**Caged robot that rolls and flies: one-page brief**

**Who and why**
- Our research group studies how one small machine can cover ground cheaply by rolling, and fly only where it must.
- We need a caged monocopter: it rolls on its cage, and it flies by spinning its whole body with a single wing.
- We build it ourselves, five a year, and change it between experiments.

**Goals**
- Roll, steer and climb a 15° ramp.
- Change from rolling to flying without a helping hand.
- Hover and steer for 0.07 h (about four minutes) from a 14.8 V supply, at about 48 W.
- Measure its own spin in hover and send the data over Wi-Fi.

**Limits**
- Fits our 360 mm cube transport case, fully assembled.
- No more than 150 g, ready to fly.
- Used outdoors in dry weather, on paved ground and short grass.

**Safety and service**
- No propeller or wing may touch a flat floor or wall that the cage rests against.
- A pilot can take over by radio.
- One pull by hand cuts the power.
- A torn wing can be replaced in the lab without unsoldering anything.

**Must fit**
- Our chargers, which have XT30 power leads and three-way JST XH balance leads.

**Cost**
- Parts and bought-in work below 500 euros a robot, with no tooling to pay off.

**Shop and suppliers**
- A university workshop with mill, lathe, laser cutter, several kinds of printer, sheet-metal tools and a soldering bench. Outside firms supply castings, mouldings, circuit boards, composites, stock metal and model-flight parts.

The designer's answer:

**What 150 grams has to do**

I size for 142 g, which is the sum of the pieces with wire; the design mass is 124 g. The weight is then 1.39 N. Two load cases lead: rolling up the ramp, and spinning in the air. I expect about 76 rad/s in hover and size the frame for 90.

Energy is tight. Two packs of 7.4 V and 0.3 Ah in series hold 4.4 Wh. Four fifths of that at 48 W lasts 0.074 h. Packs of twice the capacity would add about 39 g and take the robot to 181 g, so flight time stays near the target.

**Two propellers for everything**

Wheel motors would make rolling simple, but they are dead weight in flight; even two of 10 g would break the mass limit. One propeller can spin the wing but can't steer on the ground. I use two reversible propellers, 110 mm out along the wing and 51 mm to each side of it. Equal thrust rolls the robot, unequal thrust steers it, and opposed thrust tips it on its side for take-off.

In hover the lower propeller gives an estimated 1.3 N. With the wing pitched 35°, 1.3 × sin 35° = 0.75 N of that lifts, about half of the weight. The rest of its thrust drives the spin, and the wing lifts the other half.

A 1404 motor of 2,900 rpm a volt gives 3.3 mN m an ampere, so 12 mN m at its lasting 3.7 A. Hover needs about 11. Tilting the running rotor takes an estimated 0.11 N m; over bearings 4.9 mm apart that is 22 N on each. The propellers sit directly on the motors, without gears.

**A drum from one-metre rods**

A sphere has no heading on the ground, and six hoops for it would weigh 35 g. A drum of two rings, six rungs and six side wires needs 17 g of rod. The two 76 mm propeller discs span 178 mm, so the rings stand 180 mm apart.

A ring that filled the 360 mm case would need over 1.1 m of rod and a second joint. At 159 mm radius it takes 999 mm, one stock length, which also serves the cost. Carbon rod of 2.2 mm, sprung to that radius, is strained by 1.1/159 = 0.7 %. At 135 GPa that is about 930 MPa, half of its 1,900 MPa. A 3 mm rod would reach two thirds.

The sprung rod holds about 1 N m, and its joint must carry all of it. Even a solid 4.4 mm nylon bar would see about 120 MPa, over twice what nylon bears. The splice is therefore a stainless tube, 4 mm outside and 2.4 inside, at about 180 MPa; even annealed 304 bears 205. It stands 0.9 mm proud of the rod; elsewhere the cage rolls on bare carbon.

Without side wires the drum could lie flat on a ring. Three 1 mm carbon rods bow out from each face, by 63, 64 and 65 mm, so that they cross one over another.

**A wing whose spar is its wiring**

The wing is 2 mm closed-cell foam, 261 mm long and up to 125 mm wide. Its 215 cm² weigh about 6.5 g; half a millimetre of carbon sheet would weigh 17. It is laser cut, with grey polyester film glued on where the neck bends and beside the motor arms' clamp.

The motors need six phase lines from the root. A carbon rod spar weighs only 2 g, but leaves six loose leads some 200 mm long in the spin. I make the spar a two-layer circuit board, 10 mm wide, 1 mm thick and about 5.5 g. It carries the tracks and gives the screws a flat face.

**Holding motors and packs at 90 rad/s**

The centre of mass lies about 27 mm from the cage's axis, toward the root. Each motor with propeller, screws and part of its leads is about 12.5 g, 137 mm from the spin axis, and pulls outward with 0.0125 × 90² × 0.137 = 14 N. The packs' 39 g pull the other way with 33 N. The spar ties the two ends together: even 50 N, with holder and boards added, is about 6 MPa on the 7.8 mm² beside a screw hole. Bending adds more, as the motors pull 20 mm ahead of the spar and the packs 7 mm to its side; it has still to be worked out.

Each motor stands on a printed arm. Alone, its oval beam would carry the 14 N at under 30 MPa. But the motor's mass lies 25 mm ahead of the beam and would twist it by more than 10°. A 2.5 mm carbon strut from each arm to the top rung shares that twist. A third strut ties the middle of the rung to the near arm.

**The heavy end hangs low**

Packs, speed controller, control board, receiver and plugs share one root holder on the bottom rung. The robot therefore rests with its motors up. The packs are wired in series through a 15 A fuse, each with its own XT30, so pulling either plug cuts the power. The control board has Wi-Fi, a gyroscope, an accelerometer and a magnetometer; a separate receiver serves the pilot.

Only the rotors move against the body, so no cable crosses a joint. Short silicone leads join the spar's tracks to the speed controller and the motors.

**Processes for five a year**

Moulds would never pay off at five a year. Nodes, eyes, arms and root holder are printed in PA12 powder, with the main load along the layers, and their sockets are drilled 0.2 mm over the rod for glue. Rods, motors, propellers, speed controller and packs are bought. The splice is rolled from stock tube. The boards are etched outside.

**Putting it together, and a new wing**

1. Close each ring in its splice and glue on the nodes, on a template.
2. Fit the electrics to the root holder; screw holder and arms to the bare spar, and the motors to the arms.
3. Solder all phase leads, then slide the foam in from behind and glue it to the spar.
4. Add struts, eyes and two rungs. Set this unit and the other rungs into one ring, and close with the other.
5. Spring in the side wires; fit propellers, then packs.

A torn wing is sliced off the spar, and the leads stay soldered.

**Check against the brief**

- Roll, steer and climb 15°: to be tested. Thrust gives 2 × 1.4 × 0.110 = 0.31 N m on average over a turn; the slope takes 0.06, and lifting the heavy root up to 0.04 more. But the thrust turns with the body. With the motors low it pushes backward about the ground contact, so the robot must reverse thrust or coast through that part. Where the push changes sign it can only coast, at a speed yet to be calculated for the ramp.
- Rolling to flying: to be tested. The robot must first roll a quarter turn, so that its thrust points up and down. Tipping then takes 1.39 × 0.090 = 0.125 N m. Bursts of 2 N give 0.20, less whatever a reversed propeller loses.
- Hover for 0.07 h at 48 W and 14.8 V: 0.074 h by calculation; the power is an estimate to be tested. The motor then runs close to its lasting rating, with little reserve. At 35° the pitch drifts within seconds, and the idling propeller must trim it.
- Measuring spin and sending it: to be tested. At the estimated 76 rad/s the fastest axis sees 62 of the gyroscope's 70. At 90 rad/s it would saturate; the spin must then come from the magnetometer.
- Case: met, 321 mm across the splices and 311 mm wide.
- Mass: to be weighed. The design mass is 124 g, but pieces and wire add up to 142 g, which leaves 8 g for glue and potting.
- Dry outdoor use: to be tested, on paving and on grass. The motors are open, so no rain.
- Nothing touches floor or wall: met at rest, not assured in a hard landing. The wing stays 4.7 mm inside the rings' rolling line, the propellers 7.7 mm, and the rungs may sag by 2 mm. Sideways, the propellers end inside the rings, behind the bowed wires. The holder's keel and the strut eyes have only 2.7 mm and scuff first. Thin objects can still enter the cage. So can a hand, as the rungs stand 155 mm apart. A yellow label on the wing, just above the plugs, therefore says: disarm, then pull one, before a hand goes near the propellers. Each new wing gets its own.
- Pilot's radio: to be tested; the receiver is aboard, but taking over is up to the firmware.
- One-pull disconnect: met, at either XT30.
- Chargers: met, with an XT30 and a three-way XH plug on each pack. The packs have no cut-off of their own, so the firmware must land the robot and disarm it at 13.2 V, which is 3.3 V a cell.
- Wing change: to be tested. The foam clears the arms after 14 mm and has 22 mm before a rung, then must be turned out of the cage.
- Cost: not costed; parts and outside work must be priced against the 500 euros before release. Stock rods, printed nylon, laser-cut foam and bought drives serve it.

The thin rungs are the frame's soft spot: in fast spin the cage may shift several millimetres against the wing. That could use up the wing's 4.7 mm, so shift and stress need a calculation, for hard landings too; 2 mm rungs would be three times as stiff for 2.3 g more.

design.py (build123d, millimetres) builds the pieces and their assembly, and ends with product, the parts list, where each made piece names the folder of its shop programs. Its other words: bodies: what moves as one, the first standing still; joins: how the copies of a body hold; joints: a tree, each at 0 in the pose drawn; flexible: thin and springy; rocks: how it rocks; cables: drawn only; order: each copy with the way it comes from, and how far; show: about six seconds of the product at work; in_place: wound, tied or threaded where it sits; yearly: how many are made in a year; spec: the ratings, loads, sizes and flows of such a product; drives: what moves each axis. Part 1 of 2:

FILE: design.py
"""A caged monocopter that rolls on its rings and flies by spinning its one wing."""

import math

from build123d import *


# The robot's own axes: x along the chord (C), y along the cage's axis, z along the span (S).
LEAN = -12  # the span from upright at rest, where the centre of mass hangs under the cage's axis
GLUE = 0.2  # every printed socket is drilled this much wider than its rod
LEAD_IN, DRILL_POINT = 0.3, 118
SOCKET_D, SOCKET_DEPTH = 4.4, 6

# Cage
RING_R, RING_ROD, RING_SPACING = 159, 2.2, 180  # sprung round, the rod holds 1 N m at half of its strength
RING_GAP = 0.1  # degrees between the rod's ends
NODES, NODE_D, NODE_L = 12, 4.4, 27
NODE_DROP, NODE_LIP = 0.6, 0.3  # a node is a trough inside the ring, whose lips end just past the rod's middle: the cage rolls on the bare rods
RUNG_R, RUNG_ROD = 155.2, 1.5
BOSS_D, BOSS_OUT, BOSS_IN = 5.4, 3, 4.3  # the rung's boss, outward and inward of the ring
RUNG_L = RING_SPACING - 2 * (BOSS_IN - SOCKET_DEPTH)
# The rod's ends meet at one rung node, whose body is a hard-drawn steel tube: it carries the rod's whole moment, at 180 MPa
SPLICE_D, SPLICE_BORE, SPLICE_ARC = 4, RING_ROD + GLUE, 12  # a stock tube of 4 x 0.8; its length in degrees of the ring
SPLICE_NODES = (10, 2)  # counted from the tip on each face: both lie ahead of the leading edge, where they offset the wing and the plugs
SADDLE_D, SADDLE_L = 5.9, 9  # it carries that node's boss
WIRE_R, WIRE_ROD, WIRE_TURN = 155.5, 1, -2.7  # the wire's socket stands beside the boss
WIRE_BOWS = (63, 64, 65)  # the three wires of a face lie one over another
WIRE_SOCKET_D, WIRE_SOCKET_L = 3, 8

# Wing
WING_T = 2  # rigid closed-cell foam of about 150 kg/m3
WING_LEAD, WING_NECK, WING_TRAIL = -13, 24, 112
WING_ROOT, WING_TIP = -112, 149  # its root ends behind the link board's foot
WING_BELLY, WING_WAIST = 38, -50  # the ends of the trailing edge's slope
TIP_R, BELLY_R, WAIST_R = 82, 68, 55
WING_SLOT = 5.4  # for the bosses that carry the screws' load through the foam; open, so that a wing slides in and out
NOTCH_ROOM = 4  # the foam keeps this far from every solder joint
FILM_T, FILM_CORNER = 0.12, 1
STIFFENER_W, STIFFENER_L = 20, 222
STIFFENER_AT, STIFFENER_SLANT = (19, 4), 3
DOUBLER_W, DOUBLER_L, DOUBLER_C = 10, 42, 3  # beside the spar, where the motor arms clamp the foam
LABEL_W, LABEL_H, LABEL_AT = 30, 20, (5.5, -97)  # on the wing's far face, just above the power plugs

SPAR_W, SPAR_T, SPAR_ROOT, SPAR_TIP = 10, 1, -120, 147
SPAR_FOOT_W, SPAR_FOOT_H = 36, 11
SPAR_C = WING_LEAD + SPAR_W / 2
SPAR_FACE = -WING_T / 2 - SPAR_T
LANE_PITCH, PAD_STAGGER, RED_BEYOND = 1.52, 4, 11
LANES = [SPAR_C + (k - 2.5) * LANE_PITCH for k in range(6)]
TIP_PAD_S, ROOT_PAD_S, ROOT_PAD_PITCH = 76, -117, 2.3
# The green motor's three tracks end first; the red motor's run on, two lanes further from the foam
TIP_PADS = [(LANES[k + red], TIP_PAD_S + PAD_STAGGER * (k % 2) + RED_BEYOND * red) for red in (0, 1) for k in range(3)]
ROOT_PADS = [(WING_LEAD + 1.5 + k * ROOT_PAD_PITCH, ROOT_PAD_S) for k in range(6)]

# M2 fasteners
M2, M2_CLEAR = 2, 2.4
HEAD_D, HEAD_H, KEY_AF = 3.8, 2, 1.5
NUT_AF, NUT_H = 4, 1.6
TRAP_AF, TRAP_MOUTH, TRAP_D = 4.1, 4.8, 7  # a nut drops in at the mouth and can't turn at the seat
DRIVER_WAY, HEAD_WAY = 3, 4.2  # for the blade of a 1.5 mm hex screwdriver, and for a screw's head
MOTOR_SCREW_L, SHORT_SCREW_L, LONG_SCREW_L = 4, 8, 10

# Motor arms and struts. At 90 rad/s each motor pulls outward with 14 N, 28 mm ahead of its strut; strut and beam share that twist.
MOTOR_C, MOTOR_Y, MOTOR_S = -21.5, 51, 110
CLAMP_T, CLAMP_BOSS = 2, 5
FOOT_FRONT, FOOT_BACK, FOOT_H, FOOT_LIP = -14.5, 1, 25, 1.3
ARM_SCREW_PITCH = 18
# The beam is a flat oval, edge-on to the propeller's wash: share of the way from foot to stalk, centre on the chord, width, thickness
BEAM = [(0, -6.5, 13, 6.4), (0.12, -6.3, 10.8, 4.7), (0.3, -5.4, 9.6, 4.2), (0.5, -4.2, 9, 4.2), (0.7, -3, 9, 4.2), (0.86, -3, 10.2, 4.4), (1, -4.5, 14, 4.8)]
STALK_D, FLARE_D, FLARE_L = 5.8, 10, 4.5
SEAT_D, SEAT_T, SEAT_RELIEF = 14, 2, 4
STRUT_ROD, STRUT_FOOT = 2.5, 5  # the foot is measured from the motors' axis
STRUT_SOCKET_D, STRUT_DEPTH, STRUT_SOCKET_FLARE = 4.5, 7, 3.6  # toward its root the socket widens forward
STRUT_MID_Y = SPAR_FACE - STRUT_SOCKET_D / 2 - 0.05
EYE_D, EYE_L, EYE_DROP = 4, 8, 2.6  # the sleeve on the rung; from the rung's axis to the strut's end
STRUT_L = RUNG_R - EYE_DROP - MOTOR_S - STRUT_FOOT
ARM_SCREWS = [(SPAR_C, MOTOR_S + way * ARM_SCREW_PITCH / 2) for way in (-1, 1)]
ROOT_SCREWS = [(5.5, -115.5), (19, -115.5)]

# Motor 1404: four M2 on a 9 mm circle, T-mount with two M2 5 mm apart on a 1.5 mm shaft
BELL_D, MOTOR_H, SHAFT_D, SHAFT_OUT = 18.2, 11.4, 1.5, 5
BASE_D, BASE_T, MOTOR_PCD, PROP_PCD = 15.7, 2.5, 9, 5
TUBE_D, TUBE_H = 6, 8.4
STATOR_D, STACK, STATOR_Z, TEETH = 14, 4, 5.7, 9
MAGNETS, MAGNET_T, AIR_GAP = 12, 1, 0.25
BELL_Z, BELL_TOP_T, PROP_SEAT_D = 3, 1.5, 7.5
JOURNAL_D, BEARING_D, BEARING_H = 2, 5, 2.5
CLIP_D, CLIP_T, CLIP_GROOVE = 3.4, 0.3, 1.5
BEARING_Z = (1, TUBE_H - BEARING_H)
CLIP_Z = BEARING_Z[0] - CLIP_T - 0.05

# Propellers 3 x 2.5 inch: radius, chord and thickness of the blade
PROP_PITCH, PROP_STEEPEST, BLADES = 63.5, 38, 3
HUB_D, HUB_H, HUB_HOLE = 10, 6, 2.2
BLADE = [(4, 6, 1.5), (9, 9, 1.2), (15, 13, 1), (21, 15, 0.9), (27, 14.5, 0.8), (32, 12, 0.7), (36, 8, 0.6), (38, 3, 0.4)]
RED_TURN, GREEN_TURN = 42, 12

PACK_L, PACK_W, PACK_H = 44, 12.5, 17
BATTERY_C, BATTERY_Y, BATTERY_S = 0, 5.5, -132.5
WALL, TAB_T, BAY_CORNER, BAY_LEAD_IN = 1.2, 2.6, 1.2, 0.4
BAY_W, BAY_H = 13.3, 18.5  # room for a swollen pack; the tie draws both on to the floor and the web
PACK_YS = [BATTERY_Y + way * (WALL + PACK_W) / 2 for way in (-1, 1)]
BAY_NEAR, BAY_FAR = (BATTERY_Y + way * (WALL / 2 + BAY_W) for way in (-1, 1))
BAY_MOUTH, BAY_END = (BATTERY_C + way * PACK_L / 2 for way in (-1, 1))
BAY_FLOOR = BATTERY_S - PACK_H / 2
BAY_ROOF = BAY_FLOOR + BAY_H
SLEEVE_FROM, SLEEVE_TO, FAR_BAND_L = -3, 12, 7
STOP_W, SHELF_TO = 7, 27  # the packs' end stop, and the floor's end over the receiver
TONGUE_ROOT_W, TONGUE_W, LIP_H, LIP_L, LIP_PLAY = 14, 9, 2.8, 4, 0.4
KEEL_L, KEEL_Y = 24, 4
POST_D, POST_TOP_D, POST_H = 7, 4.4, 9.2
TIE_C, TIE_W, TIE_T = 14.6, 2.5, 1

# Boards, in their own x and y
BOARD_L, BOARD_W, BOARD_T, BOARD_CORNER = 60, 21, 1, 1.5
BOARD_C, BOARD_S = 17, -137.5
BOARD_HOLE, BOARD_HOLES = 2.2, [(-26.8, 7.3), (2.4, 7.3), (2.4, -7.3)]
CONTROL_Y = BAY_NEAR - WALL - POST_H
NUT_Y = CONTROL_Y - BOARD_T + LONG_SCREW_L - NUT_H - 0.4
POSTS = [(BOARD_C + x, BOARD_S + y) for x, y in BOARD_HOLES]
ESC_W, ESC_HOLES, ESC_C, CHIP_W, CHIP_H = 21, 16, 5, 3, 0.9  # the usual 16 x 16 hole pattern
PIN_D, PIN_SHOULDER_D, PIN_SHOULDER_H = 1.9, 4, 2.2
ESC_Y = BAY_NEAR - WALL - PIN_SHOULDER_H
ESC_PINS = [(ESC_C + x * ESC_HOLES / 2, BOARD_S + y * ESC_HOLES / 2) for x in (-1, 1) for y in (-1, 1)]
PHASE_PADS = [((k - 2.5) * 2, 9.2) for k in range(6)]
SUPPLY_PADS = [(9, 1.5), (9, -1.5)]  # plus, minus, on both faces
HARNESS_X, RECEIVER_X = -11, 11
HARNESS_WAYS, RECEIVER_WAYS = 6, 4
SH_PITCH, SH_DEPTH, SH_H, SH_GRIP = 1, 4.25, 2.95, 2  # JST SH, side entry

# Power plugs. Both sockets stand in one block, on a horn of the root holder; a fuse inside it links the packs in series.
XT_W, XT_T, XT_POLES, XT_SOCKET_L, XT_GRIP, XT_NOSE = 10.2, 5.2, 5, 9.5, 2, 5.5  # XT30
XT_Y, XT_STANDS = 9.4, [(33, -118.5, 0), (49.3, -131.3, 55)]  # each mating face on chord and span, and its slant
XT_CUP_D, XT_CUP_L = 2.4, 2.5
XT_WALL, PLUG_TIGHT = 0.6, 0.02
BOOT = [(XT_GRIP, 10.8, 6), (7, 10.8, 6), (10.5, 8, 4.4)]  # the red sleeve over a plug's tail: distance from the mating face, width, thickness
BLOCK_WALL, BLOCK_L, BLOCK_PEAK, POCKET_L, POCKET_PLAY = 0.9, 7, 10.5, 3, 0.15
FUSE_D, FUSE_L, FUSE_AT, FUSE_SLANT = 3.2, 7.1, (48.8, 8.4, -119.5), 22
HORN_T, HORN_FLANGE, HORN_GUSSET = 1.8, 2.3, 8
CLIP_W, CLIP_SEAT_W, CLIP_SEAT_H, BARB = 5, 4, 1.6, 0.35  # the raised seat gives the fingers their length, and the plug's rim its room

# Loose electrics
CAP_D, CAP_L, CAP_LEADS = 6.3, 11, 2.5
CAP_AT = (ESC_C, BAY_NEAR + 1 + CAP_L / 2, BAY_FLOOR - WALL - CAP_D / 2 - 0.1)
XH_L, XH_W, XH_T, XH_PITCH, XH_WAYS = 7.7, 8.2, 4.1, 2.5, 3  # JST XH
XH_RIM = 0.8  # the grip round its wire end
XH_CS, XH_S = (29, 41.4), -127.6  # the balance plugs are parked in clips on the horn
HORN_FACE = BATTERY_Y + WALL / 2 - HORN_T
XH_Y = HORN_FACE - CLIP_SEAT_H
RECEIVER_W, RECEIVER_AT = 10, (24, 1, BAY_FLOOR - WALL)
PHASE_WIRE, POWER_WIRE, SIGNAL_WIRE = 1.2, 1.8, 0.8

ON = (Align.CENTER, Align.CENTER, Align.MIN)
UNDER = (Align.CENTER, Align.CENTER, Align.MAX)


def across(y):
    """The plane of the wing, at y; its normal points to the near side."""
    return Plane.XZ.offset(-y)


def block(c, y, s, mode=Mode.ADD):
    """A box between two values on each of the three axes."""
    with Locations(tuple(sum(span) / 2 for span in (c, y, s))):
        Box(*(abs(b - a) for a, b in (c, y, s)), mode=mode)


def drilled(mouth, d, depth):
    """A drilled hole with its lead-in, and the drill's point beyond its depth."""
    point = d / 2 / math.tan(math.radians(DRILL_POINT / 2))
    with Locations(mouth):
        Cylinder(d / 2, depth, align=UNDER, mode=Mode.SUBTRACT)
        Cone(d / 2, d / 2 + LEAD_IN, LEAD_IN, align=UNDER, mode=Mode.SUBTRACT)
        with Locations((0, 0, -depth)):
            Cone(0, d / 2, point, align=UNDER, mode=Mode.SUBTRACT)


def through(centre, d, length):
    """A hole along the z of centre, drilled from both ends."""
    return [(centre * Rot(turn, 0, 0) * Pos(0, 0, length / 2), d, length / 2) for turn in (0, 180)]


def nut_trap(seat, depth, straight):
    """A hexagon from the nut's seat toward +y, which widens to its mouth."""
    c, y, s = seat
    sections = []
    for rise, af in ((0, TRAP_AF), (straight, TRAP_AF), (depth, TRAP_MOUTH)):
        with BuildSketch(across(y + rise), mode=Mode.PRIVATE) as section:
            with Locations((c, s)):
                RegularPolygon(af / 2, 6, major_radius=False)
        sections.append(section.sketch)
    loft(sections, ruled=True, mode=Mode.SUBTRACT)


def rod(d, length):
    with BuildPart() as piece:
        Cylinder(d / 2, length, align=ON)
    return piece.part


def make_ring():
    with BuildPart() as ring:
        with BuildSketch(Plane.YZ.rotated((0, RING_GAP / 2, 0))):
            with Locations((0, RING_R)):
                Circle(RING_ROD / 2)
        revolve(axis=Axis.Y, revolution_arc=360 - RING_GAP)
    return ring.part


def make_rung():
    return rod(RUNG_ROD, RUNG_L)


def make_strut():
    return rod(STRUT_ROD, STRUT_L)


def bow_radius(bow):
    return (WIRE_R**2 + bow**2) / (2 * bow)


def bow_angle(bow):
    """Degrees by which a side wire leaves its ring's plane."""
    return math.degrees(2 * math.atan(bow / WIRE_R))


def make_side_wire(bow):
    with BuildPart() as wire:
        with BuildLine(Plane.YZ) as arc:
            ThreePointArc((0, WIRE_R), (-bow, 0), (0, -WIRE_R))
        with BuildSketch(Plane(arc.line @ 0, z_dir=arc.line % 0)):
            Circle(WIRE_ROD / 2)
        sweep()
    return wire.part


def round_ring(angle, radius):
    """A place on a node, by its angle and radius about the cage's axis."""
    return Pos(0, 0, -RING_R) * Rot(0, angle, 0) * Pos(0, 0, radius)


# Drilled holes, each as its mouth, diameter and depth
WIRE_SLOPE = bow_angle(WIRE_BOWS[1]) - math.degrees(WIRE_SOCKET_L / 2 / bow_radius(WIRE_BOWS[1]))
WIRE_MOUTH = round_ring(WIRE_TURN, WIRE_R) * Rot(180 - WIRE_SLOPE, 0, 0) * Pos(0, 0, WIRE_SOCKET_L)
RUNG_NODE_HOLES = [(Pos(0, BOSS_IN, RUNG_R - RING_R) * Rot(-90, 0, 0), RUNG_ROD + GLUE, SOCKET_DEPTH)]
WIRE_NODE_HOLES = [*RUNG_NODE_HOLES, (WIRE_MOUTH, WIRE_ROD + GLUE, WIRE_SOCKET_L + 0.1)]
SPLICE_MOUTHS = [round_ring(way * SPLICE_ARC / 2, RING_R) * Rot(0, way * 90, 0) for way in (-1, 1)]
EYE_HOLES = [*through(Rot(90, 0, 0), RUNG_ROD + GLUE, EYE_L), (Pos(0, 0, -EYE_DROP - STRUT_DEPTH) * Rot(180, 0, 0), STRUT_ROD + GLUE, STRUT_DEPTH)]
ARM_HOLES = {side: [(Pos(0, y, STRUT_FOOT + STRUT_DEPTH), STRUT_ROD + GLUE, STRUT_DEPTH) for y in ys] for side, ys in ((-1, (-MOTOR_Y, STRUT_MID_Y)), (1, (MOTOR_Y,)))}
KEEL_HOLES = through(Pos(0, KEEL_Y, -RUNG_R) * Rot(90, 0, 0), RUNG_ROD + GLUE, KEEL_L)


CAGE_AXIS = Axis((0, 0, -RING_R), (0, 1, 0))  # as a node sees it: its origin lies on the ring rod's centre line, and +y points into the cage


def ring_section(angle):
    """The plane across the ring's rod, this many degrees along it: x points into the cage, y away from its axis."""
    return Plane(round_ring(angle, RING_R) * Plane.YZ.location)


def make_ring_splice():
    with BuildPart() as splice:
        with BuildSketch(ring_section(-SPLICE_ARC / 2)):
            Circle(SPLICE_D / 2)
            Circle(SPLICE_BORE / 2, mode=Mode.SUBTRACT)
        revolve(axis=CAGE_AXIS, revolution_arc=SPLICE_ARC)
        with Locations(*SPLICE_MOUTHS):
            Cone(SPLICE_BORE / 2 - LEAD_IN, SPLICE_BORE / 2 + LEAD_IN, 2 * LEAD_IN, align=UNDER, mode=Mode.SUBTRACT)
    return splice.part


def make_node(d, drop, length, seats, for_wire=False):
    """A trough that follows the ring, with the rung's boss; seats is the diameter of the rod or tube that is glued into it."""
    arc, groove = math.degrees(length / RING_R), seats + GLUE
    with BuildPart() as node:
        with BuildSketch(across(BOSS_IN)):
            with Locations((0, RUNG_R - RING_R)):
                Circle(BOSS_D / 2)
        extrude(amount=BOSS_IN + BOSS_OUT)
        fillet(node.faces().sort_by(Axis.Y)[0].edges(), 0.6)
        with BuildSketch(ring_section(-arc / 2)):
            with Locations((0, -drop)):
                Circle(d / 2)
            with Locations((0, NODE_LIP)):
                Rectangle(d, d, align=(Align.CENTER, Align.MIN), mode=Mode.SUBTRACT)
        revolve(axis=CAGE_AXIS, revolution_arc=arc)
        if for_wire:
            with Locations(WIRE_MOUTH):
                Cylinder(WIRE_SOCKET_D / 2, WIRE_SOCKET_L + 1, align=UNDER)
            with Locations(round_ring(WIRE_TURN, RING_R - drop)):
                Cylinder(WIRE_SOCKET_D / 2 + 0.4, RING_R - drop - WIRE_R + 1.4, align=UNDER)
        with BuildSketch(ring_section(-arc)):
            SlotCenterPoint((0, groove), (0, 0), groove)
        revolve(axis=CAGE_AXIS, revolution_arc=2 * arc, mode=Mode.SUBTRACT)
        for hole in WIRE_NODE_HOLES if for_wire else RUNG_NODE_HOLES:
            drilled(*hole)
    return node.part


def make_rung_node():
    return make_node(NODE_D, NODE_DROP, NODE_L, RING_ROD)


def make_wire_node():
    return make_node(NODE_D, NODE_DROP, NODE_L, RING_ROD, for_wire=True)


def make_splice_saddle():
    return make_node(SADDLE_D, 0, SADDLE_L, SPLICE_D)


def make_strut_eye():
    with BuildPart() as eye:
        Cylinder(EYE_D / 2, EYE_L, rotation=(90, 0, 0))
        Sphere(STRUT_SOCKET_D / 2)
        Cylinder(STRUT_SOCKET_D / 2, EYE_DROP + STRUT_DEPTH, align=UNDER)
        for hole in EYE_HOLES:
            drilled(*hole)
    return eye.part


def make_wing():
    with BuildPart() as wing:
        with BuildSketch() as plan:
            corners = [(WING_TRAIL, WING_TIP), (WING_TRAIL, WING_BELLY), (WING_NECK, WING_WAIST)]
            Polygon((WING_LEAD, WING_TIP), (WING_LEAD, WING_ROOT), (WING_NECK, WING_ROOT), *corners[::-1], align=None)
            for corner, radius in zip(corners, (TIP_R, BELLY_R, WAIST_R)):
                fillet(plan.vertices().sort_by_distance(corner)[0], radius)
            # a notch behind the link board's solder joints, and slots for the far arm's bosses
            run = PAD_STAGGER + RED_BEYOND
            with Locations((WING_LEAD, TIP_PAD_S + run / 2)):
                RectangleRounded(2 * SPAR_W, run + 2 * NOTCH_ROOM, 2, mode=Mode.SUBTRACT)
            for c, s in ARM_SCREWS:
                SlotCenterPoint((WING_LEAD, s), (c, s), WING_SLOT, mode=Mode.SUBTRACT)
        extrude(amount=WING_T)
    return wing.part


def film(width, length):
    with BuildPart() as strip:
        with BuildSketch():
            RectangleRounded(width, length, FILM_CORNER)
        extrude(amount=FILM_T)
    return strip.part


def make_wing_stiffener():
    return film(STIFFENER_W, STIFFENER_L)


def make_wing_doubler():
    return film(DOUBLER_W, DOUBLER_L)


def make_warning_label():
    return film(LABEL_W, LABEL_H)


def make_link_board():
    with BuildPart() as board:
        with BuildSketch() as plan:
            with Locations((WING_LEAD, SPAR_ROOT)):
                Rectangle(SPAR_W, SPAR_TIP - SPAR_ROOT, align=Align.MIN)
                Rectangle(SPAR_FOOT_W, SPAR_FOOT_H, align=Align.MIN)
            fillet(plan.vertices(), 1)
            with Locations(*ROOT_SCREWS, *ARM_SCREWS):
                Circle(BOARD_HOLE / 2, mode=Mode.SUBTRACT)
        extrude(amount=SPAR_T)
    return board.part


def make_control_board():
    with BuildPart() as board:
        with BuildSketch():
            RectangleRounded(BOARD_L, BOARD_W, BOARD_CORNER)
            with Locations(*BOARD_HOLES):
                Circle(BOARD_HOLE / 2, mode=Mode.SUBTRACT)
        extrude(amount=BOARD_T)
    return board.part


def oval(plane, wide, high):
    with BuildSketch(plane, mode=Mode.PRIVATE) as section:
        Ellipse(wide / 2, high / 2)
    return section.sketch


def make_motor_arm(side):
    """side: -1 the near arm, on the link board; 1 the far one, behind the wing. The origin lies at the height of the motors' axis."""
    face = SPAR_FACE if side < 0 else WING_T / 2
    back, out = face + side * CLAMP_T, side * MOTOR_Y
    root = back - side * 0.5
    screws = [(c, s - MOTOR_S) for c, s in ARM_SCREWS]
    seat = Plane((MOTOR_C, out, 0), x_dir=(0, 1, 0), z_dir=(1, 0, 0))
    with BuildPart() as arm:
        # foot, with a lip that lines it up on the leading edge
        with BuildSketch(across(face)) as foot:
            with Locations(((FOOT_FRONT + FOOT_BACK) / 2, 0)):
                Rectangle(FOOT_BACK - FOOT_FRONT, FOOT_H)
            fillet(foot.vertices(), 3.5)
        extrude(amount=-side * CLAMP_T)
        block((FOOT_FRONT, FOOT_FRONT + FOOT_LIP), (face, face - side * FOOT_LIP), (1 - ARM_SCREW_PITCH / 2, ARM_SCREW_PITCH / 2 - 1))
        # beam
        loft([oval(across(root + share * (out - root)) * Pos(c, 0), wide, thick) for share, c, wide, thick in BEAM])
        # stalk, with a round tail under the strut; it flares into the motor's seat
        with BuildSketch(Plane.XY * Pos(0, out)):
            with BuildLine():
                neck, flare = STALK_D / 2, MOTOR_C + SEAT_T
                Polyline((neck, 0), (MOTOR_C, 0), (MOTOR_C, SEAT_D / 2), (flare, SEAT_D / 2), (flare, FLARE_D / 2), (flare + FLARE_L, neck), (0, neck))
                RadiusArc((0, neck), (neck, 0), neck)
            make_face()
        revolve(axis=Axis(seat.origin, seat.z_dir))
        # strut sockets; the near arm also carries the middle one
        for mouth, d, depth in ARM_HOLES[side]:
            base = Plane.XY * Pos(-STRUT_SOCKET_FLARE / 2, mouth.position.Y)
            loft([oval(base, STRUT_SOCKET_D + STRUT_SOCKET_FLARE, STRUT_SOCKET_D), oval(Plane(mouth), STRUT_SOCKET_D, STRUT_SOCKET_D)])
            drilled(mouth, d, depth)
        # the motor's screws, with room for their heads and a straight way for the screwdriver, and room for the shaft's end
        for d, start, length in ((M2_CLEAR, 0, SEAT_T), (HEAD_WAY, SEAT_T, MOTOR_SCREW_L + HEAD_H + 0.5), (DRIVER_WAY, SEAT_T, -2 * MOTOR_C)):
            with BuildSketch(seat.offset(start)):
                with PolarLocations(MOTOR_PCD / 2, 4, 45):
                    Circle(d / 2)
            extrude(amount=length, mode=Mode.SUBTRACT)
        with Locations(seat):
            Cylinder(SEAT_RELIEF / 2, 0.8, align=ON, mode=Mode.SUBTRACT)
        if side > 0:
            # bosses through the foam, and nut traps: the beam leaves no room for a socket spanner
            with BuildSketch(across(face)):
                with Locations(*screws):
                    Circle(CLAMP_BOSS / 2)
            extrude(amount=WING_T)
            with BuildSketch(across(back)):
                with Locations(*screws):
                    Circle(TRAP_D / 2 - 0.1)
            extrude(amount=-NUT_H)
            for c, s in screws:
                nut_trap((c, back, s), NUT_H, NUT_H - LEAD_IN)
        with BuildSketch(across(0)):
            with Locations(*screws):
                Circle(M2_CLEAR / 2)
        extrude(amount=abs(back), both=True, mode=Mode.SUBTRACT)
    return arm.part


def make_near_motor_arm():
    return make_motor_arm(-1)


def make_far_motor_arm():
    return make_motor_arm(1)


XT_PLACES = [Pos(c, XT_Y, s) * Rot(0, -slant, 0) * Rot(0, 0, 180) for c, s, slant in XT_STANDS]  # x from socket to plug, z from minus to plus
FUSE = Pos(FUSE_AT) * Rot(0, 90 - FUSE_SLANT, 0)


def xt_outline(less, place=Location()):
    """The XT30's section: the minus side is round, so that it mates one way only."""
    with BuildSketch(Plane(place * Plane.YZ.location), mode=Mode.PRIVATE) as outline:
        Rectangle(XT_T - 2 * less, XT_W - 2 * less)
        fillet(outline.vertices().group_by(Axis.Y)[0], 2.4 - less)
        fillet(outline.vertices().group_by(Axis.Y)[-1], 0.8 - less)
    return outline.sketch


def bay_section(way, c, flare=0):
    """A pack's way through the holder, at c, on the near (-1) or far (1) side of the web; the flare widens it at the roof and the outer wall."""
    with BuildSketch(Plane.YZ.offset(c), mode=Mode.PRIVATE) as section:
        with Locations((BATTERY_Y + way * WALL / 2, BAY_FLOOR)):
            RectangleRounded(BAY_W + flare, BAY_H + flare, BAY_CORNER, align=(Align.MIN if way > 0 else Align.MAX, Align.MIN))
    return section.sketch


def make_root_holder():
    """Battery bays, board posts, the wing's root tab, the plug block and the keel that sits on a rung."""
    side, far, under, roof, end = BAY_NEAR - WALL, BAY_FAR + WALL, BAY_FLOOR - WALL, BAY_ROOF + WALL, BAY_END + WALL
    web_near, web_far = BATTERY_Y - WALL / 2, BATTERY_Y + WALL / 2
    tab, tab_from, tab_to = WING_T / 2, ROOT_SCREWS[0][0] - 3.3, end
    with BuildPart() as holder:
        # a closed band round each pack's middle, with its lead-in
        for way, edges, stop in ((-1, (side, web_far), SLEEVE_TO), (1, (web_near, far), SLEEVE_FROM + FAR_BAND_L)):
            with BuildSketch(Plane.YZ.offset(SLEEVE_FROM)) as band:
                with Locations((edges[0], under)):
                    Rectangle(edges[1] - edges[0], roof - under, align=Align.MIN)
                fillet(band.vertices().group_by(Axis.X)[0][-1:] if way < 0 else band.vertices().group_by(Axis.X)[-1], 2)
            extrude(amount=stop - SLEEVE_FROM)
            extrude(bay_section(way, SLEEVE_FROM), stop - SLEEVE_FROM, mode=Mode.SUBTRACT)
            loft([bay_section(way, SLEEVE_FROM, BAY_LEAD_IN), bay_section(way, SLEEVE_FROM + 2 * BAY_LEAD_IN)], mode=Mode.SUBTRACT)
        # floor, which runs on as the receiver's shelf
        with BuildSketch(Plane.XY.offset(under)):
            shelf = RECEIVER_AT[1] - RECEIVER_W / 2
            Polygon((SLEEVE_FROM + FAR_BAND_L, BAY_FAR - 3), (SLEEVE_FROM + FAR_BAND_L, BAY_NEAR), (BAY_END, BAY_NEAR), (SHELF_TO, shelf), (SHELF_TO, web_far),
                    (end, BATTERY_Y + STOP_W / 2), (SLEEVE_TO, BATTERY_Y + STOP_W), align=None)
        extrude(amount=WALL)
        # web between the packs, with a slot for the tie, and the stop at their ends
        block((SLEEVE_TO, end), (web_near, web_far), (BAY_FLOOR, BAY_ROOF))
        block((TIE_C - TIE_W / 2 - 0.3, TIE_C + TIE_W / 2 + 0.3), (web_near, web_far), (BATTERY_S + PACK_H / 2, BAY_ROOF), Mode.SUBTRACT)
        with BuildSketch(across(BATTERY_Y)):
            with Locations(((SLEEVE_FROM + BAY_END) / 2, BATTERY_S)):
                RectangleRounded(12, 8, 3)
        extrude(amount=WALL / 2, both=True, mode=Mode.SUBTRACT)
        block((BAY_END, end), (BATTERY_Y - STOP_W / 2, BATTERY_Y + STOP_W / 2), (under, BAY_ROOF - 2))
        # sprung tongue, whose lip closes both bays: the packs ride in over its ramp, and a finger presses it down
        lip = BAY_MOUTH - LIP_PLAY
        with BuildSketch(Plane.XY.offset(under)):
            Polygon(*[(c, BATTERY_Y + w / 2) for c, w in ((SLEEVE_FROM, TONGUE_ROOT_W), (lip, TONGUE_W), (lip, -TONGUE_W), (SLEEVE_FROM, -TONGUE_ROOT_W))], align=None)
        extrude(amount=WALL)
        with BuildSketch(across(BATTERY_Y)):
            Polygon((lip, under), (lip, BAY_FLOOR + LIP_H), (lip - 1, BAY_FLOOR + LIP_H), (lip - LIP_L, BAY_FLOOR), (lip - LIP_L, under), align=None)
        extrude(amount=TONGUE_W / 2, both=True)
        # the side that carries the boards, with a window behind the speed controller and a notch for the capacitor's leads
        with BuildSketch(across(BAY_NEAR)):
            (left, high), (right, _), (_, low) = POSTS
            pin, sill = ESC_PINS[0][0] - PIN_SHOULDER_D / 2 - 0.2, ESC_PINS[0][1] - PIN_SHOULDER_D / 2 - 0.2
            Polygon((left, high + 3), (left - 1, high - 2.5), (pin, BAY_FLOOR), (pin, sill), (right, sill), (right + 2.6, low), (right + 2.6, high), (right, high + 3), align=None)
            with Locations((ESC_C, sill)):
                RectangleRounded(CAP_D + 3, 2 * (under - sill), 2, mode=Mode.SUBTRACT)
        extrude(amount=WALL)
        with BuildSketch(across(BAY_NEAR)):
            with Locations((ESC_C, BATTERY_S - 1)):
                RectangleRounded(9, 10, 3)
        extrude(amount=WALL, mode=Mode.SUBTRACT)
        # the control board's posts, with nut traps, and the speed controller's pins
        for c, s in POSTS:
            boss = BAY_NEAR - NUT_Y + 0.8
            with Locations(Pos(c, BAY_NEAR, s) * Rot(90, 0, 90)):
                Cylinder(POST_D / 2, boss, align=ON)
                Cylinder(POST_TOP_D / 2, WALL + POST_H, align=ON)
                with Locations((0, 0, boss)):
                    Cone(POST_D / 2, POST_TOP_D / 2, 1.5, align=ON)
                Cylinder(M2_CLEAR / 2, WALL + POST_H, align=ON, mode=Mode.SUBTRACT)
            nut_trap((c, NUT_Y, s), BAY_NEAR - NUT_Y, NUT_H - LEAD_IN)
        with Locations(*[Pos(c, side, s) * Rot(90, 0, 0) for c, s in ESC_PINS]):
            Cylinder(PIN_SHOULDER_D / 2, PIN_SHOULDER_H, align=ON)
            Cylinder(PIN_D / 2, PIN_SHOULDER_H + BOARD_T + 0.5, align=ON)
            with Locations((0, 0, PIN_SHOULDER_H + BOARD_T + 0.5)):
                Cone(PIN_D / 2, PIN_D / 2 - 0.4, 0.6, align=ON)
        # tab, on a spine over the web, with a pad that bears on the link board below the foam
        with BuildSketch(Plane.YZ.offset(tab_from)):
            Polygon((tab, BAY_ROOF), (web_far, BAY_ROOF), (web_far, roof), (tab + TAB_T, roof + 2.5), (tab, roof + 2.5), align=None)
        extrude(amount=tab_to - tab_from)
        with BuildSketch(across(tab)) as plate:
            with Locations((tab_from, roof)):
                Rectangle(tab_to - tab_from, WING_ROOT + 1 - roof, align=Align.MIN)
            fillet(plate.vertices().group_by(Axis.Y)[-1], 1.2)
        extrude(amount=-TAB_T)
        block((tab_from, tab_to), (-tab, tab), (roof, WING_ROOT - 0.3))
        with BuildSketch(across(0)):
            with Locations(*ROOT_SCREWS):
                Circle(M2_CLEAR / 2)
        extrude(amount=tab + TAB_T, both=True, mode=Mode.SUBTRACT)
        # horn: a channel, in which two sprung fingers hold each balance plug on its seat; their barbs slope both ways, so that it pulls out
        channel, tip = XH_L / 2 + POCKET_PLAY, XH_CS[-1] + XH_W / 2 + XH_RIM + 1.2
        block((end, tip), (HORN_FACE - HORN_FLANGE, web_far), (XH_S - channel - BLOCK_WALL, XH_S + channel + BLOCK_WALL))
        block((end, tip), (HORN_FACE - HORN_FLANGE, HORN_FACE), (XH_S - channel, XH_S + channel), Mode.SUBTRACT)
        with BuildSketch(across(HORN_FACE)):
            with Locations(*[(c, XH_S) for c in XH_CS]):
                Rectangle(CLIP_SEAT_W, CLIP_SEAT_W)
        extrude(amount=CLIP_SEAT_H)
        with BuildSketch(Plane.XY.offset(XH_S)):
            catch = CLIP_SEAT_H + XH_T + 0.15
            finger = [(0.05, 0), (0.05, catch), (-BARB, catch + 0.4), (0.05, catch + 1.3), (0.85, catch + 1.3), (0.85, 0)]
            for c in XH_CS:
                for way in (-1, 1):
                    Polygon(*[(c + way * (XH_W / 2 + x), HORN_FACE - y) for x, y in finger][::-way], align=None)
        extrude(amount=CLIP_W / 2, both=True)
        # gusset, which leads the push and pull of the power plugs from the horn's upper flange into the spine
        with BuildSketch(across(web_far)):
            flange = XH_S + channel + BLOCK_WALL
            Polygon((BAY_END, XH_S), (end, XH_S), (end, flange), (end + HORN_GUSSET, flange), (end, roof), (BAY_END, roof), align=None)
        extrude(amount=HORN_T + HORN_FLANGE)
        # plug block: a seat for each socket's tail, and behind them a well for cups and fuse, open to the far side and potted
        upper, lower = XT_PLACES
        mouth, half, thick = POCKET_L - XT_SOCKET_L, XT_W / 2 + POCKET_PLAY + BLOCK_WALL, XT_T / 2 + POCKET_PLAY + BLOCK_WALL
        well = XT_POLES / 2 + XT_CUP_D / 2 + 0.3
        corner = lambda place, deep, z: tuple((place * Pos(mouth - deep, 0, z)).position)[::2]
        with BuildSketch(across(XT_Y)) as outline:
            shoulders = [corner(lower, POCKET_L + 1, -half), corner(lower, BLOCK_L, -well - 0.5), corner(upper, BLOCK_PEAK, half)]
            gusset = [corner(upper, 0, -half - 5), corner(lower, -9.5, half)]
            Polygon(corner(upper, 0, half), *gusset, corner(lower, 0, half), corner(lower, 0, -half), *shoulders, align=None)
            fillet([outline.vertices().sort_by_distance(shoulder)[0] for shoulder in shoulders], 1.5)
        extrude(amount=thick, both=True)
        for place in XT_PLACES:
            extrude(xt_outline(-POCKET_PLAY, place * Pos(mouth, 0, 0)), -POCKET_L, mode=Mode.SUBTRACT)
            with Locations(place * Pos(mouth - POCKET_L, 0, 0)):  # open to the near side
                Box(POCKET_L + 0.1, thick, XT_W + 2 * POCKET_PLAY, align=(Align.MIN, Align.MIN, Align.CENTER), mode=Mode.SUBTRACT)
        with BuildSketch(across(XT_Y - XT_CUP_D / 2 - 0.8)):
            Polygon(corner(upper, POCKET_L, well), corner(upper, POCKET_L, -well), corner(upper, BLOCK_L, -well), corner(lower, POCKET_L, half - BLOCK_WALL), corner(lower, POCKET_L, -well),
                    corner(lower, BLOCK_L - 0.9, -well), corner(upper, BLOCK_PEAK + 1, well), align=None)
        extrude(amount=-XT_W, mode=Mode.SUBTRACT)
        with BuildSketch(Plane(FUSE)):
            SlotCenterPoint((0, thick), (0, 0), FUSE_D + 0.1)
        extrude(amount=FUSE_L / 2 + 0.2, both=True, mode=Mode.SUBTRACT)
        # cradle for the capacitor
        with Locations(CAP_AT):
            block((-2.5, 2.5), (-3.5, 3.5), (CAP_D / 2 - 1, CAP_D / 2 + 0.2))
            Cylinder(CAP_D / 2 + 0.05, CAP_L + 1, rotation=(90, 0, 0), mode=Mode.SUBTRACT)
        # keel on the bottom rung
        with BuildSketch(Plane.YZ):
            Polygon((KEEL_Y + 2 - KEEL_L / 2, -RUNG_R), (KEEL_Y + KEEL_L / 2 - 2, -RUNG_R), (far - 2, under), (BAY_NEAR, under), align=None)
            with Locations(*[(KEEL_Y + 0.8 + way * 5.8, under - 6) for way in (-1, 1)]):
                Circle(3.3, mode=Mode.SUBTRACT)
        extrude(amount=WALL / 2, both=True)
        with BuildSketch(across(BATTERY_Y)):
            Polygon((-1, -RUNG_R), (1.5, -RUNG_R), (SLEEVE_TO - 2, under), (SLEEVE_FROM, under), align=None)
        extrude(amount=WALL / 2, both=True)
        with Locations((0, KEEL_Y, -RUNG_R)):
            Cylinder(SOCKET_D / 2, KEEL_L, rotation=(90, 0, 0))
        for hole in KEEL_HOLES:
            drilled(*hole)
    return holder.part


def make_motor_base():
    with BuildPart() as base:
        with BuildSketch():
            Circle(BASE_D / 2)
            with PolarLocations(BASE_D / 2, 4, 45):
                Circle(2.7, mode=Mode.SUBTRACT)
            with PolarLocations(MOTOR_PCD / 2, 4):
                Circle(M2 / 2, mode=Mode.SUBTRACT)
        extrude(amount=BASE_T)
        Cylinder(TUBE_D / 2, TUBE_H, align=ON)
        Cylinder(BEARING_D / 2 - 0.4, TUBE_H, align=ON, mode=Mode.SUBTRACT)
        Cylinder(BEARING_D / 2, BEARING_Z[0] + BEARING_H, align=ON, mode=Mode.SUBTRACT)
        with Locations((0, 0, BEARING_Z[1])):
            Cylinder(BEARING_D / 2, BEARING_H, align=ON, mode=Mode.SUBTRACT)
    return base.part


def make_motor_stator():
    with BuildPart() as stator:
        with BuildSketch(Plane.XY.offset(STATOR_Z)):
            Circle(STATOR_D / 2)
            Circle(STATOR_D / 2 - 0.6, mode=Mode.SUBTRACT)
            with PolarLocations(STATOR_D / 2, TEETH, 180 / TEETH):
                Rectangle(2, 1, mode=Mode.SUBTRACT)
            with PolarLocations(STATOR_D / 2 - 2, TEETH):
                Rectangle(3.4, 1.2)
            Circle(TUBE_D / 2 + 0.7)
            Circle(TUBE_D / 2, mode=Mode.SUBTRACT)
        extrude(amount=STACK / 2, both=True)
        for tooth in range(TEETH):  # a coil round each tooth
            with BuildSketch(Plane.YZ.rotated((0, 0, tooth * 360 / TEETH)).offset(TUBE_D / 2 + 0.8)):
                with Locations((0, STATOR_Z)):
                    RectangleRounded(2.6, STACK + 1.4, 0.8)
            extrude(amount=2.3)
    return stator.part


def make_motor_bearing():
    with BuildPart() as bearing:
        Cylinder(BEARING_D / 2, BEARING_H, align=ON)
        Cylinder(JOURNAL_D / 2 + 0.02, BEARING_H, align=ON, mode=Mode.SUBTRACT)
    return bearing.part


def make_motor_clip():
    with BuildPart() as clip:
        with BuildSketch():
            Circle(CLIP_D / 2)
            Circle(CLIP_GROOVE / 2, mode=Mode.SUBTRACT)
            Rectangle(2, CLIP_GROOVE - 0.2, align=(Align.MIN, Align.CENTER), mode=Mode.SUBTRACT)
        extrude(amount=CLIP_T)
    return clip.part


def make_motor_bell():
    bore, top = STATOR_D / 2 + AIR_GAP, MOTOR_H - 1 - BELL_TOP_T
    with BuildPart() as bell:
        with BuildSketch(Plane.XY.offset(BELL_Z)):
            Circle(BELL_D / 2)
            Circle(bore, mode=Mode.SUBTRACT)
            with PolarLocations(bore, MAGNETS):
                Rectangle(2 * MAGNET_T, 0.7, mode=Mode.SUBTRACT)  # gaps between the magnets
        extrude(amount=top - BELL_Z)
        with BuildSketch(Plane.XY.offset(top)):
            Circle(BELL_D / 2)
            with PolarLocations(5.7, 6, 30):
                RectangleRounded(2.6, 3.1, 0.6, mode=Mode.SUBTRACT)
        extrude(amount=BELL_TOP_T)
        chamfer(bell.edges().group_by(Axis.Z)[-1].sort_by(SortBy.LENGTH)[-1], 0.6)
        with Locations((0, 0, top)):
            Cylinder(PROP_SEAT_D / 2, MOTOR_H - top, align=ON)
            with PolarLocations(PROP_PCD / 2, 2):
                Cylinder(M2 / 2, MOTOR_H - top, align=ON, mode=Mode.SUBTRACT)
        with Locations((0, 0, TUBE_H + 0.05)):
            Cylinder(JOURNAL_D / 2 + 0.35, top - TUBE_H, align=ON)  # bears on the upper inner race
        with Locations((0, 0, 0.2)):
            Cylinder(JOURNAL_D / 2, top, align=ON)
            Cylinder(SHAFT_D / 2, MOTOR_H + SHAFT_OUT - 0.2, align=ON)
        with BuildSketch(Plane.XY.offset(CLIP_Z)):
            Circle(JOURNAL_D)
            Circle(CLIP_GROOVE / 2, mode=Mode.SUBTRACT)
        extrude(amount=CLIP_T, mode=Mode.SUBTRACT)
        chamfer(bell.edges().group_by(Axis.Z)[-1], 0.15)
    return bell.part


def blade_section(hand, radius, chord, thick):
    """A cambered section of the blade that points along +x; a right-handed blade leads toward +y."""
    pitch = math.radians(min(math.degrees(math.atan(PROP_PITCH / (2 * math.pi * radius))), PROP_STEEPEST))
    plane = Plane((radius, 0, HUB_H / 2), x_dir=(0, hand * math.cos(pitch), math.sin(pitch)), z_dir=(hand, 0, 0))
    camber, edge = 0.03 * chord, 0.12
    with BuildSketch(plane) as section:
        with BuildLine():
            ThreePointArc((-chord / 2, edge), (0, camber + thick / 2), (chord / 2, edge))
            Line((chord / 2, edge), (chord / 2, -edge))
            ThreePointArc((chord / 2, -edge), (0, camber - thick / 2), (-chord / 2, -edge))
            Line((-chord / 2, -edge), (-chord / 2, edge))
        make_face()
    return section.sketch


def make_propeller(hand):
    with BuildPart() as blade:
        loft([blade_section(hand, *row) for row in BLADE])
    with BuildPart() as propeller:
        Cylinder(HUB_D / 2, HUB_H, align=ON)
        with PolarLocations(0, BLADES):
            add(blade.part)
        Cylinder(SHAFT_D / 2, HUB_H, align=ON, mode=Mode.SUBTRACT)
        with PolarLocations(PROP_PCD / 2, 2):
            Cylinder(HUB_HOLE / 2, HUB_H, align=ON, mode=Mode.SUBTRACT)
    return propeller.part


def make_screw(length):
    with BuildPart() as screw:
        Cylinder(HEAD_D / 2, HEAD_H, align=ON)
        Cylinder(M2 / 2, length, align=UNDER)
        chamfer(screw.edges().group_by(Axis.Z)[-1] + screw.edges().group_by(Axis.Z)[0], 0.2)
        with BuildSketch(Plane.XY.offset(HEAD_H)):
            RegularPolygon(KEY_AF / 2, 6, major_radius=False)
        extrude(amount=-1.1, mode=Mode.SUBTRACT)
    return screw.part


def make_nut():
    with BuildPart() as nut:
        with BuildSketch():
            RegularPolygon(NUT_AF / 2, 6, major_radius=False)
            Circle(M2 / 2, mode=Mode.SUBTRACT)
        extrude(amount=NUT_H)
    return nut.part


def make_battery():
    with BuildPart() as pack:
        Box(PACK_L, PACK_W, PACK_H)
        fillet(pack.edges(), 2)
    return pack.part


def make_battery_tie():
    """Drawn tight round both packs, the holder and both boards; its head lies on the far side."""
    front, far = CONTROL_Y - BOARD_T, PACK_YS[1] + PACK_W / 2
    top, low, high = BATTERY_S + PACK_H / 2, BOARD_S - BOARD_W / 2, BOARD_S + BOARD_W / 2
    with BuildPart() as tie:
        with BuildSketch(Plane.YZ):
            with BuildSketch(mode=Mode.PRIVATE) as bundle:
                Polygon((front, low), (BAY_NEAR, low), (far, BAY_FLOOR), (far, top), (BAY_NEAR, top), (front, high), align=None)
            offset(bundle.sketch, TIE_T)
            add(bundle.sketch, mode=Mode.SUBTRACT)
        extrude(amount=TIE_W / 2, both=True)
        block((-2.35, 2.35), (far, far + 3.6), (BATTERY_S - 2.5, BATTERY_S + 2.5))
    return tie.part


def make_power_socket():
    with BuildPart() as housing:
        extrude(xt_outline(0), -XT_SOCKET_L)
        extrude(xt_outline(XT_WALL), -XT_NOSE, mode=Mode.SUBTRACT)
        with BuildSketch(Plane.YZ.offset(-XT_SOCKET_L)):  # solder cups
            with GridLocations(1, XT_POLES, 1, 2):
                Circle(XT_CUP_D / 2)
        extrude(amount=-XT_CUP_L)
    return housing.part


def make_battery_plug():
    with BuildPart() as plug:
        extrude(xt_outline(0), XT_GRIP)
        extrude(xt_outline(XT_WALL - PLUG_TIGHT / 2), -XT_NOSE)
        for x, wide, thick in BOOT:
            with BuildSketch(Plane.YZ.offset(x)):
                RectangleRounded(thick, wide, 0.35 * thick)
        loft(ruled=True)
    return plug.part


def make_fuse():
    with BuildPart() as fuse:
        Cylinder(FUSE_D / 2, FUSE_L)
        fillet(fuse.edges().filter_by(GeomType.CIRCLE), 0.8)
    return fuse.part


def make_balance_plug():
    """It lies on z = 0, with its mouth toward +y."""
    with BuildPart() as plug:
        Box(XH_W, XH_L, XH_T, align=ON)
        with Locations((0, (XH_RIM - XH_L) / 2, XH_T / 2)):
            Box(XH_W + 2 * XH_RIM, XH_RIM, XH_T + 2 * XH_RIM)
        with Locations((0, XH_L / 2, XH_T / 2)):
            with GridLocations(XH_PITCH, 1, XH_WAYS, 1):
                Box(1, 6, 1, mode=Mode.SUBTRACT)
    return plug.part


def make_capacitor():
    with BuildPart() as can:
        Cylinder(CAP_D / 2, CAP_L)
        fillet(can.edges().filter_by(GeomType.CIRCLE), 1)
    return can.part


def make_receiver():
    with BuildPart() as receiver:
        Box(RECEIVER_W, RECEIVER_W, 2.5, align=ON)
        with Locations((0, -2, 2.5)):
            Box(4, 3, 3.5, align=ON)  # ceramic aerial
    return receiver.part

def make_signal_socket(ways):
    """It stands on z = 0, with its mouth at y = 0, open toward +y."""
    half = (ways + 2) * SH_PITCH / 2
    with BuildPart() as housing:
        block((-half, half), (-SH_DEPTH, 0), (0, SH_H))
        block((0.5 - half, half - 0.5), (-3, 0), (0.6, SH_H - 0.4), Mode.SUBTRACT)
    return housing.part


def make_signal_plug(ways):
    half = (ways + 2) * SH_PITCH / 2
    with BuildPart() as plug:
        block((0.5 - half - PLUG_TIGHT / 2, half - 0.5 + PLUG_TIGHT / 2), (-3, 0), (0.6, SH_H - 0.4))
        block((-half, half), (0, SH_GRIP), (0.2, SH_H))
    return plug.part


ESC_SOCKET = Pos(BOARD_C + HARNESS_X - ESC_C, -ESC_W / 2, BOARD_T) * Rot(0, 0, 180)


def make_speed_controller():
    """Two bridges of six transistors, one on each face, and the harness's socket."""
    with BuildPart() as board:
        with BuildSketch():
            RectangleRounded(ESC_W, ESC_W, BOARD_CORNER)
            with GridLocations(ESC_HOLES, ESC_HOLES, 2, 2):
                Circle(BOARD_HOLE / 2, mode=Mode.SUBTRACT)
        extrude(amount=BOARD_T)
        with Locations((0, 2.5, BOARD_T / 2)):
            with GridLocations(CHIP_W + 1, CHIP_W + 1, 3, 2):
                Box(CHIP_W, CHIP_W, BOARD_T + 2 * CHIP_H)
            with Locations((0, -CHIP_W - 3)):
                with GridLocations(CHIP_W + 5, 1, 2, 1):
                    Box(CHIP_W, CHIP_W, BOARD_T + 2 * CHIP_H)  # two control chips for each bridge
        add(ESC_SOCKET * make_signal_socket(HARNESS_WAYS))
    return board.part


# Places, on the robot's own axes; POSE stands it on the floor.
AXLE = RING_R + RING_ROD / 2
POSE = Pos(0, 0, AXLE) * Rot(0, LEAN, 0)
STEP = 360 / NODES
NEAR, FAR = Rot(90, 0, 0), Rot(-90, 0, 0)  # turn a piece's z toward that side
FACES = [POSE * Rot(0, 0, turn) * Pos(0, -RING_SPACING / 2, 0) for turn in (0, 180)]
RINGS = [face * Rot(0, k * STEP, 0) for face, k in zip(FACES, SPLICE_NODES)]
RUNG_NODES = [[k for k in range(0, NODES, 2) if k != spliced] for spliced in SPLICE_NODES]
WIRE_NODES = range(1, NODES, 2)
MOTORS = [POSE * Pos(MOTOR_C, y, MOTOR_S) * Rot(0, -90, 0) for y in (-MOTOR_Y, MOTOR_Y)]
STATORS = [motor * Rot(0, 0, 45) for motor in MOTORS]
ROTORS = [motor * Rot(0, 0, turn) for motor, turn in zip(MOTORS, (RED_TURN, GREEN_TURN))]
STRUT_YS = (-MOTOR_Y, STRUT_MID_Y, MOTOR_Y)
ESC = Pos(ESC_C, ESC_Y, BOARD_S) * NEAR
CONTROL = Pos(BOARD_C, CONTROL_Y, BOARD_S) * NEAR
HARNESS_ENDS = [CONTROL * Pos(HARNESS_X, BOARD_W / 2, 0) * Rot(0, 180, 0), ESC * ESC_SOCKET]
RECEIVER_END = CONTROL * Pos(RECEIVER_X, -BOARD_W / 2, 0) * Rot(180, 0, 0)

if __name__ == "__main__":
    ring, rung, strut, rung_node, wire_node, eye = make_ring(), make_rung(), make_strut(), make_rung_node(), make_wire_node(), make_strut_eye()
    inner_wire, middle_wire, outer_wire = map(make_side_wire, WIRE_BOWS)
    base, stator, bell, bearing, clip = make_motor_base(), make_motor_stator(), make_motor_bell(), make_motor_bearing(), make_motor_clip()
    motor_screw, short_screw, long_screw = map(make_screw, (MOTOR_SCREW_L, SHORT_SCREW_L, LONG_SCREW_L))
    nut, splice, saddle, harness_plug = make_nut(), make_ring_splice(), make_splice_saddle(), make_signal_plug(HARNESS_WAYS)
    pack, power_socket, battery_plug, balance_plug = make_battery(), make_power_socket(), make_battery_plug(), make_balance_plug()
    assembly = Compound(children=[
        *[place * ring for place in RINGS],  # Ring
        *[place * Pos(0, 0, RING_R) * splice for place in RINGS],  # Ring splice
        *[place * Pos(0, 0, RING_R) * saddle for place in RINGS],  # Splice saddle
        *[face * Rot(0, k * STEP, 0) * Pos(0, 0, RING_R) * rung_node for face, nodes in zip(FACES, RUNG_NODES) for k in nodes],  # Rung node
        *[face * Rot(0, k * STEP, 0) * Pos(0, 0, RING_R) * wire_node for face in FACES for k in WIRE_NODES],  # Wire node
        *[FACES[0] * Rot(0, k * STEP, 0) * Pos(0, BOSS_IN - SOCKET_DEPTH, RUNG_R) * FAR * rung for k in range(0, NODES, 2)],  # Rung
        *[face * Rot(0, 5 * STEP + WIRE_TURN, 0) * inner_wire for face in FACES],  # Inner side wire
        *[face * Rot(0, 3 * STEP + WIRE_TURN, 0) * middle_wire for face in FACES],  # Middle side wire
        *[face * Rot(0, STEP + WIRE_TURN, 0) * outer_wire for face in FACES],  # Outer side wire
        POSE * Pos(0, WING_T / 2, 0) * NEAR * make_wing(),  # Wing-1
        POSE * Pos(STIFFENER_AT[0], -WING_T / 2, STIFFENER_AT[1]) * Rot(0, STIFFENER_SLANT, 0) * NEAR * make_wing_stiffener(),  # Wing stiffener-1
        POSE * Pos(DOUBLER_C, -WING_T / 2, MOTOR_S) * NEAR * make_wing_doubler(),  # Wing doubler-1
        POSE * Pos(LABEL_AT[0], WING_T / 2, LABEL_AT[1]) * FAR * make_warning_label(),  # Warning label-1
        POSE * Pos(0, -WING_T / 2, 0) * NEAR * make_link_board(),  # Link board-1
        POSE * Pos(0, 0, MOTOR_S) * make_near_motor_arm(),  # Near motor arm-1
        POSE * Pos(0, 0, MOTOR_S) * make_far_motor_arm(),  # Far motor arm-1
        *[POSE * Pos(c, SPAR_FACE - CLAMP_T, s) * NEAR * long_screw for c, s in ARM_SCREWS],  # Arm screw, thread lock
        *[POSE * Pos(c, SPAR_FACE, s) * NEAR * short_screw for c, s in ROOT_SCREWS],  # Root screw, thread lock
        *[POSE * Pos(c, WING_T / 2 + CLAMP_T, s) * FAR * nut for c, s in ARM_SCREWS],  # Nut
        *[POSE * Pos(c, WING_T / 2 + TAB_T, s) * FAR * nut for c, s in ROOT_SCREWS],  # Nut
        *[POSE * Pos(0, y, MOTOR_S + STRUT_FOOT) * strut for y in STRUT_YS],  # Strut
        *[POSE * Pos(0, y, RUNG_R) * eye for y in STRUT_YS],  # Strut eye
        *[place * base for place in STATORS],  # Motor base
        *[place * stator for place in STATORS],  # Motor stator
        *[place * Pos(0, 0, z) * bearing for place in STATORS for z in BEARING_Z],  # Motor bearing
        *[place * bell for place in ROTORS],  # Motor bell
        *[place * Pos(0, 0, CLIP_Z) * clip for place in ROTORS],  # Motor shaft clip
        *[place * Rot(0, 0, 90 * k) * Pos(MOTOR_PCD / 2, 0, -SEAT_T) * Rot(180, 0, 0) * motor_screw for place in STATORS for k in range(4)],  # Motor screw, thread lock
        ROTORS[0] * Pos(0, 0, MOTOR_H) * make_propeller(-1),  # Red propeller-1
        ROTORS[1] * Pos(0, 0, MOTOR_H) * make_propeller(1),  # Green propeller-1
        *[place * Pos(way * PROP_PCD / 2, 0, MOTOR_H + HUB_H) * short_screw for place in ROTORS for way in (-1, 1)],  # Propeller screw, nylon patch
        POSE * make_root_holder(),  # Root holder-1
        *[POSE * Pos(c, NUT_Y, s) * FAR * nut for c, s in POSTS],  # Nut
        POSE * ESC * make_speed_controller(),  # Speed controller-1
        POSE * CONTROL * make_control_board(),  # Control board-1
        *[POSE * CONTROL * Pos(x, y, BOARD_T) * long_screw for x, y in BOARD_HOLES],  # Board screw, thread lock
        POSE * HARNESS_ENDS[0] * make_signal_socket(HARNESS_WAYS),  # Harness socket-1
        *[POSE * end * harness_plug for end in HARNESS_ENDS],  # Harness plug
        POSE * RECEIVER_END * make_signal_socket(RECEIVER_WAYS),  # Receiver socket-1
        POSE * RECEIVER_END * make_signal_plug(RECEIVER_WAYS),  # Receiver plug-1
        POSE * Pos(RECEIVER_AT) * Rot(180, 0, 0) * make_receiver(),  # Receiver-1
        POSE * Pos(CAP_AT) * NEAR * make_capacitor(),  # Capacitor-1
        *[POSE * place * power_socket for place in XT_PLACES],  # Power socket
        POSE * FUSE * make_fuse(),  # Fuse-1
        *[POSE * Pos(BATTERY_C, y, BATTERY_S) * pack for y in PACK_YS],  # Battery
        *[POSE * place * battery_plug for place in XT_PLACES],  # Battery plug
        *[POSE * Pos(c, XH_Y, XH_S) * NEAR * balance_plug for c in XH_CS],  # Balance plug
        POSE * Pos(TIE_C, 0, 0) * make_battery_tie(),  # Battery tie-1
    ])


def spot(place, *point):
    """A point of something that stands at place."""
    return (place * Pos(*point)).position


def toward(*direction):
    """A direction on the robot's own axes, as it stands."""
    return [round(v, 4) for v in Vector(direction).rotate(Axis.Y, LEAN)]


def lead(d, colour, *corners):
    """A silicone wire along these corners, each rounded to a little over three diameters."""
    corners = [Vector(p) for p in corners]
    runs = [(b - a).normalized() for a, b in zip(corners, corners[1:])]
    through = [(corners[0], runs[0])]
    for corner, before, after in zip(corners[1:], runs, runs[1:]):
        reach = 3.2 * d * math.tan(math.radians(before.get_angle(after)) / 2)
        through += [(corner - before * reach, before), (corner + after * reach, after)]
    through.append((corners[-1], runs[-1]))
    return {"d": d, "finish": f"{colour} rubber", "through": [["frame", [round(v, 2) for v in spot(POSE, p)], toward(*run)] for p, run in through]}


def strand(corners, d, k):
    """The corners of wire k of three that lie together along these corners."""
    corners = [Vector(p) for p in corners]
    runs = [(b - a).normalized() for a, b in zip(corners, corners[1:])]
    aside = runs[0].cross(Vector(1, 0, 0)).normalized().rotate(Axis((0, 0, 0), runs[0]), 120 * k) * (0.6 * d)
    found = [corners[0] + aside]
    for corner, before, after in zip(corners[1:], runs, [*runs[1:], runs[-1]]):
        mitre = aside - before * (aside.dot(after) / (1 + before.dot(after)))
        found.append(corner + mitre)
        aside = mitre - after * mitre.dot(after)
    return found


def motor_lead(side, k):
    """From the motor's base in a loop, along the beam's front edge, over the beam and round the foot, to a pad at the tip of the link board."""
    c, s = TIP_PADS[k + 3 * (side < 0)]
    notch = MOTOR_C - BASE_T / 2
    way = [(notch, MOTOR_Y - 5.9, 0), (notch, 40, 1.5), (-17.5, 39.5, 10.5), (-10, 38, 0.3), (-12.3, 23, 0.3), (-8.5, 16.5, 6), (1.5, 12.5, 5.5), (5, 9.5, -3), (1, 9, -11)]
    bundle = strand([(x, side * y, MOTOR_S + z) for x, y, z in way], PHASE_WIRE, -k % 3)
    if side < 0:
        return lead(PHASE_WIRE, "black", *bundle, (c, -7.5, s + 2), (c, SPAR_FACE, s))
    return lead(PHASE_WIRE, "black", *bundle, (c, 7 - 2 * (k % 2), s + 2), (c, -WING_T / 2, s))


def phase_lead(k):
    """From the speed controller's upper edge to a hole in the link board's foot."""
    c, s = ROOT_PADS[k]
    pad = spot(ESC, *PHASE_PADS[k], BOARD_T + PHASE_WIRE / 2)
    return lead(PHASE_WIRE, "black", pad, (pad.X, pad.Y, s - 1.5), (c, SPAR_FACE - 2.6, s), (c, SPAR_FACE, s))


def upper_battery_lead(pole, colour):
    """From the far pack, in a loop behind the wing, to the upper plug."""
    tail = spot(XT_PLACES[0], BOOT[-1][0], 0, pole * 1.5)
    start = Vector(BAY_END, PACK_YS[1], BATTERY_S + 4 + pole * 1.1)
    turn, behind = tail.X - 6.5, PACK_YS[1] + 11.5
    return lead(POWER_WIRE, colour, start, start + (7, 0, 0), (start.X + 7, behind, start.Z), (turn, behind, tail.Z), (turn, tail.Y, tail.Z), tail)


def lower_battery_lead(pole, colour):
    """From the near pack, under the horn, to the lower plug."""
    turn, tail = (spot(XT_PLACES[1], BOOT[-1][0] + beyond, 0, pole * 1.3) for beyond in (6, 0))
    start = Vector(BAY_END, PACK_YS[0] - 2 + pole * 1.1, BATTERY_S - 6.4)
    return lead(POWER_WIRE, colour, start, start + (6.5, 0, 0), turn, tail)
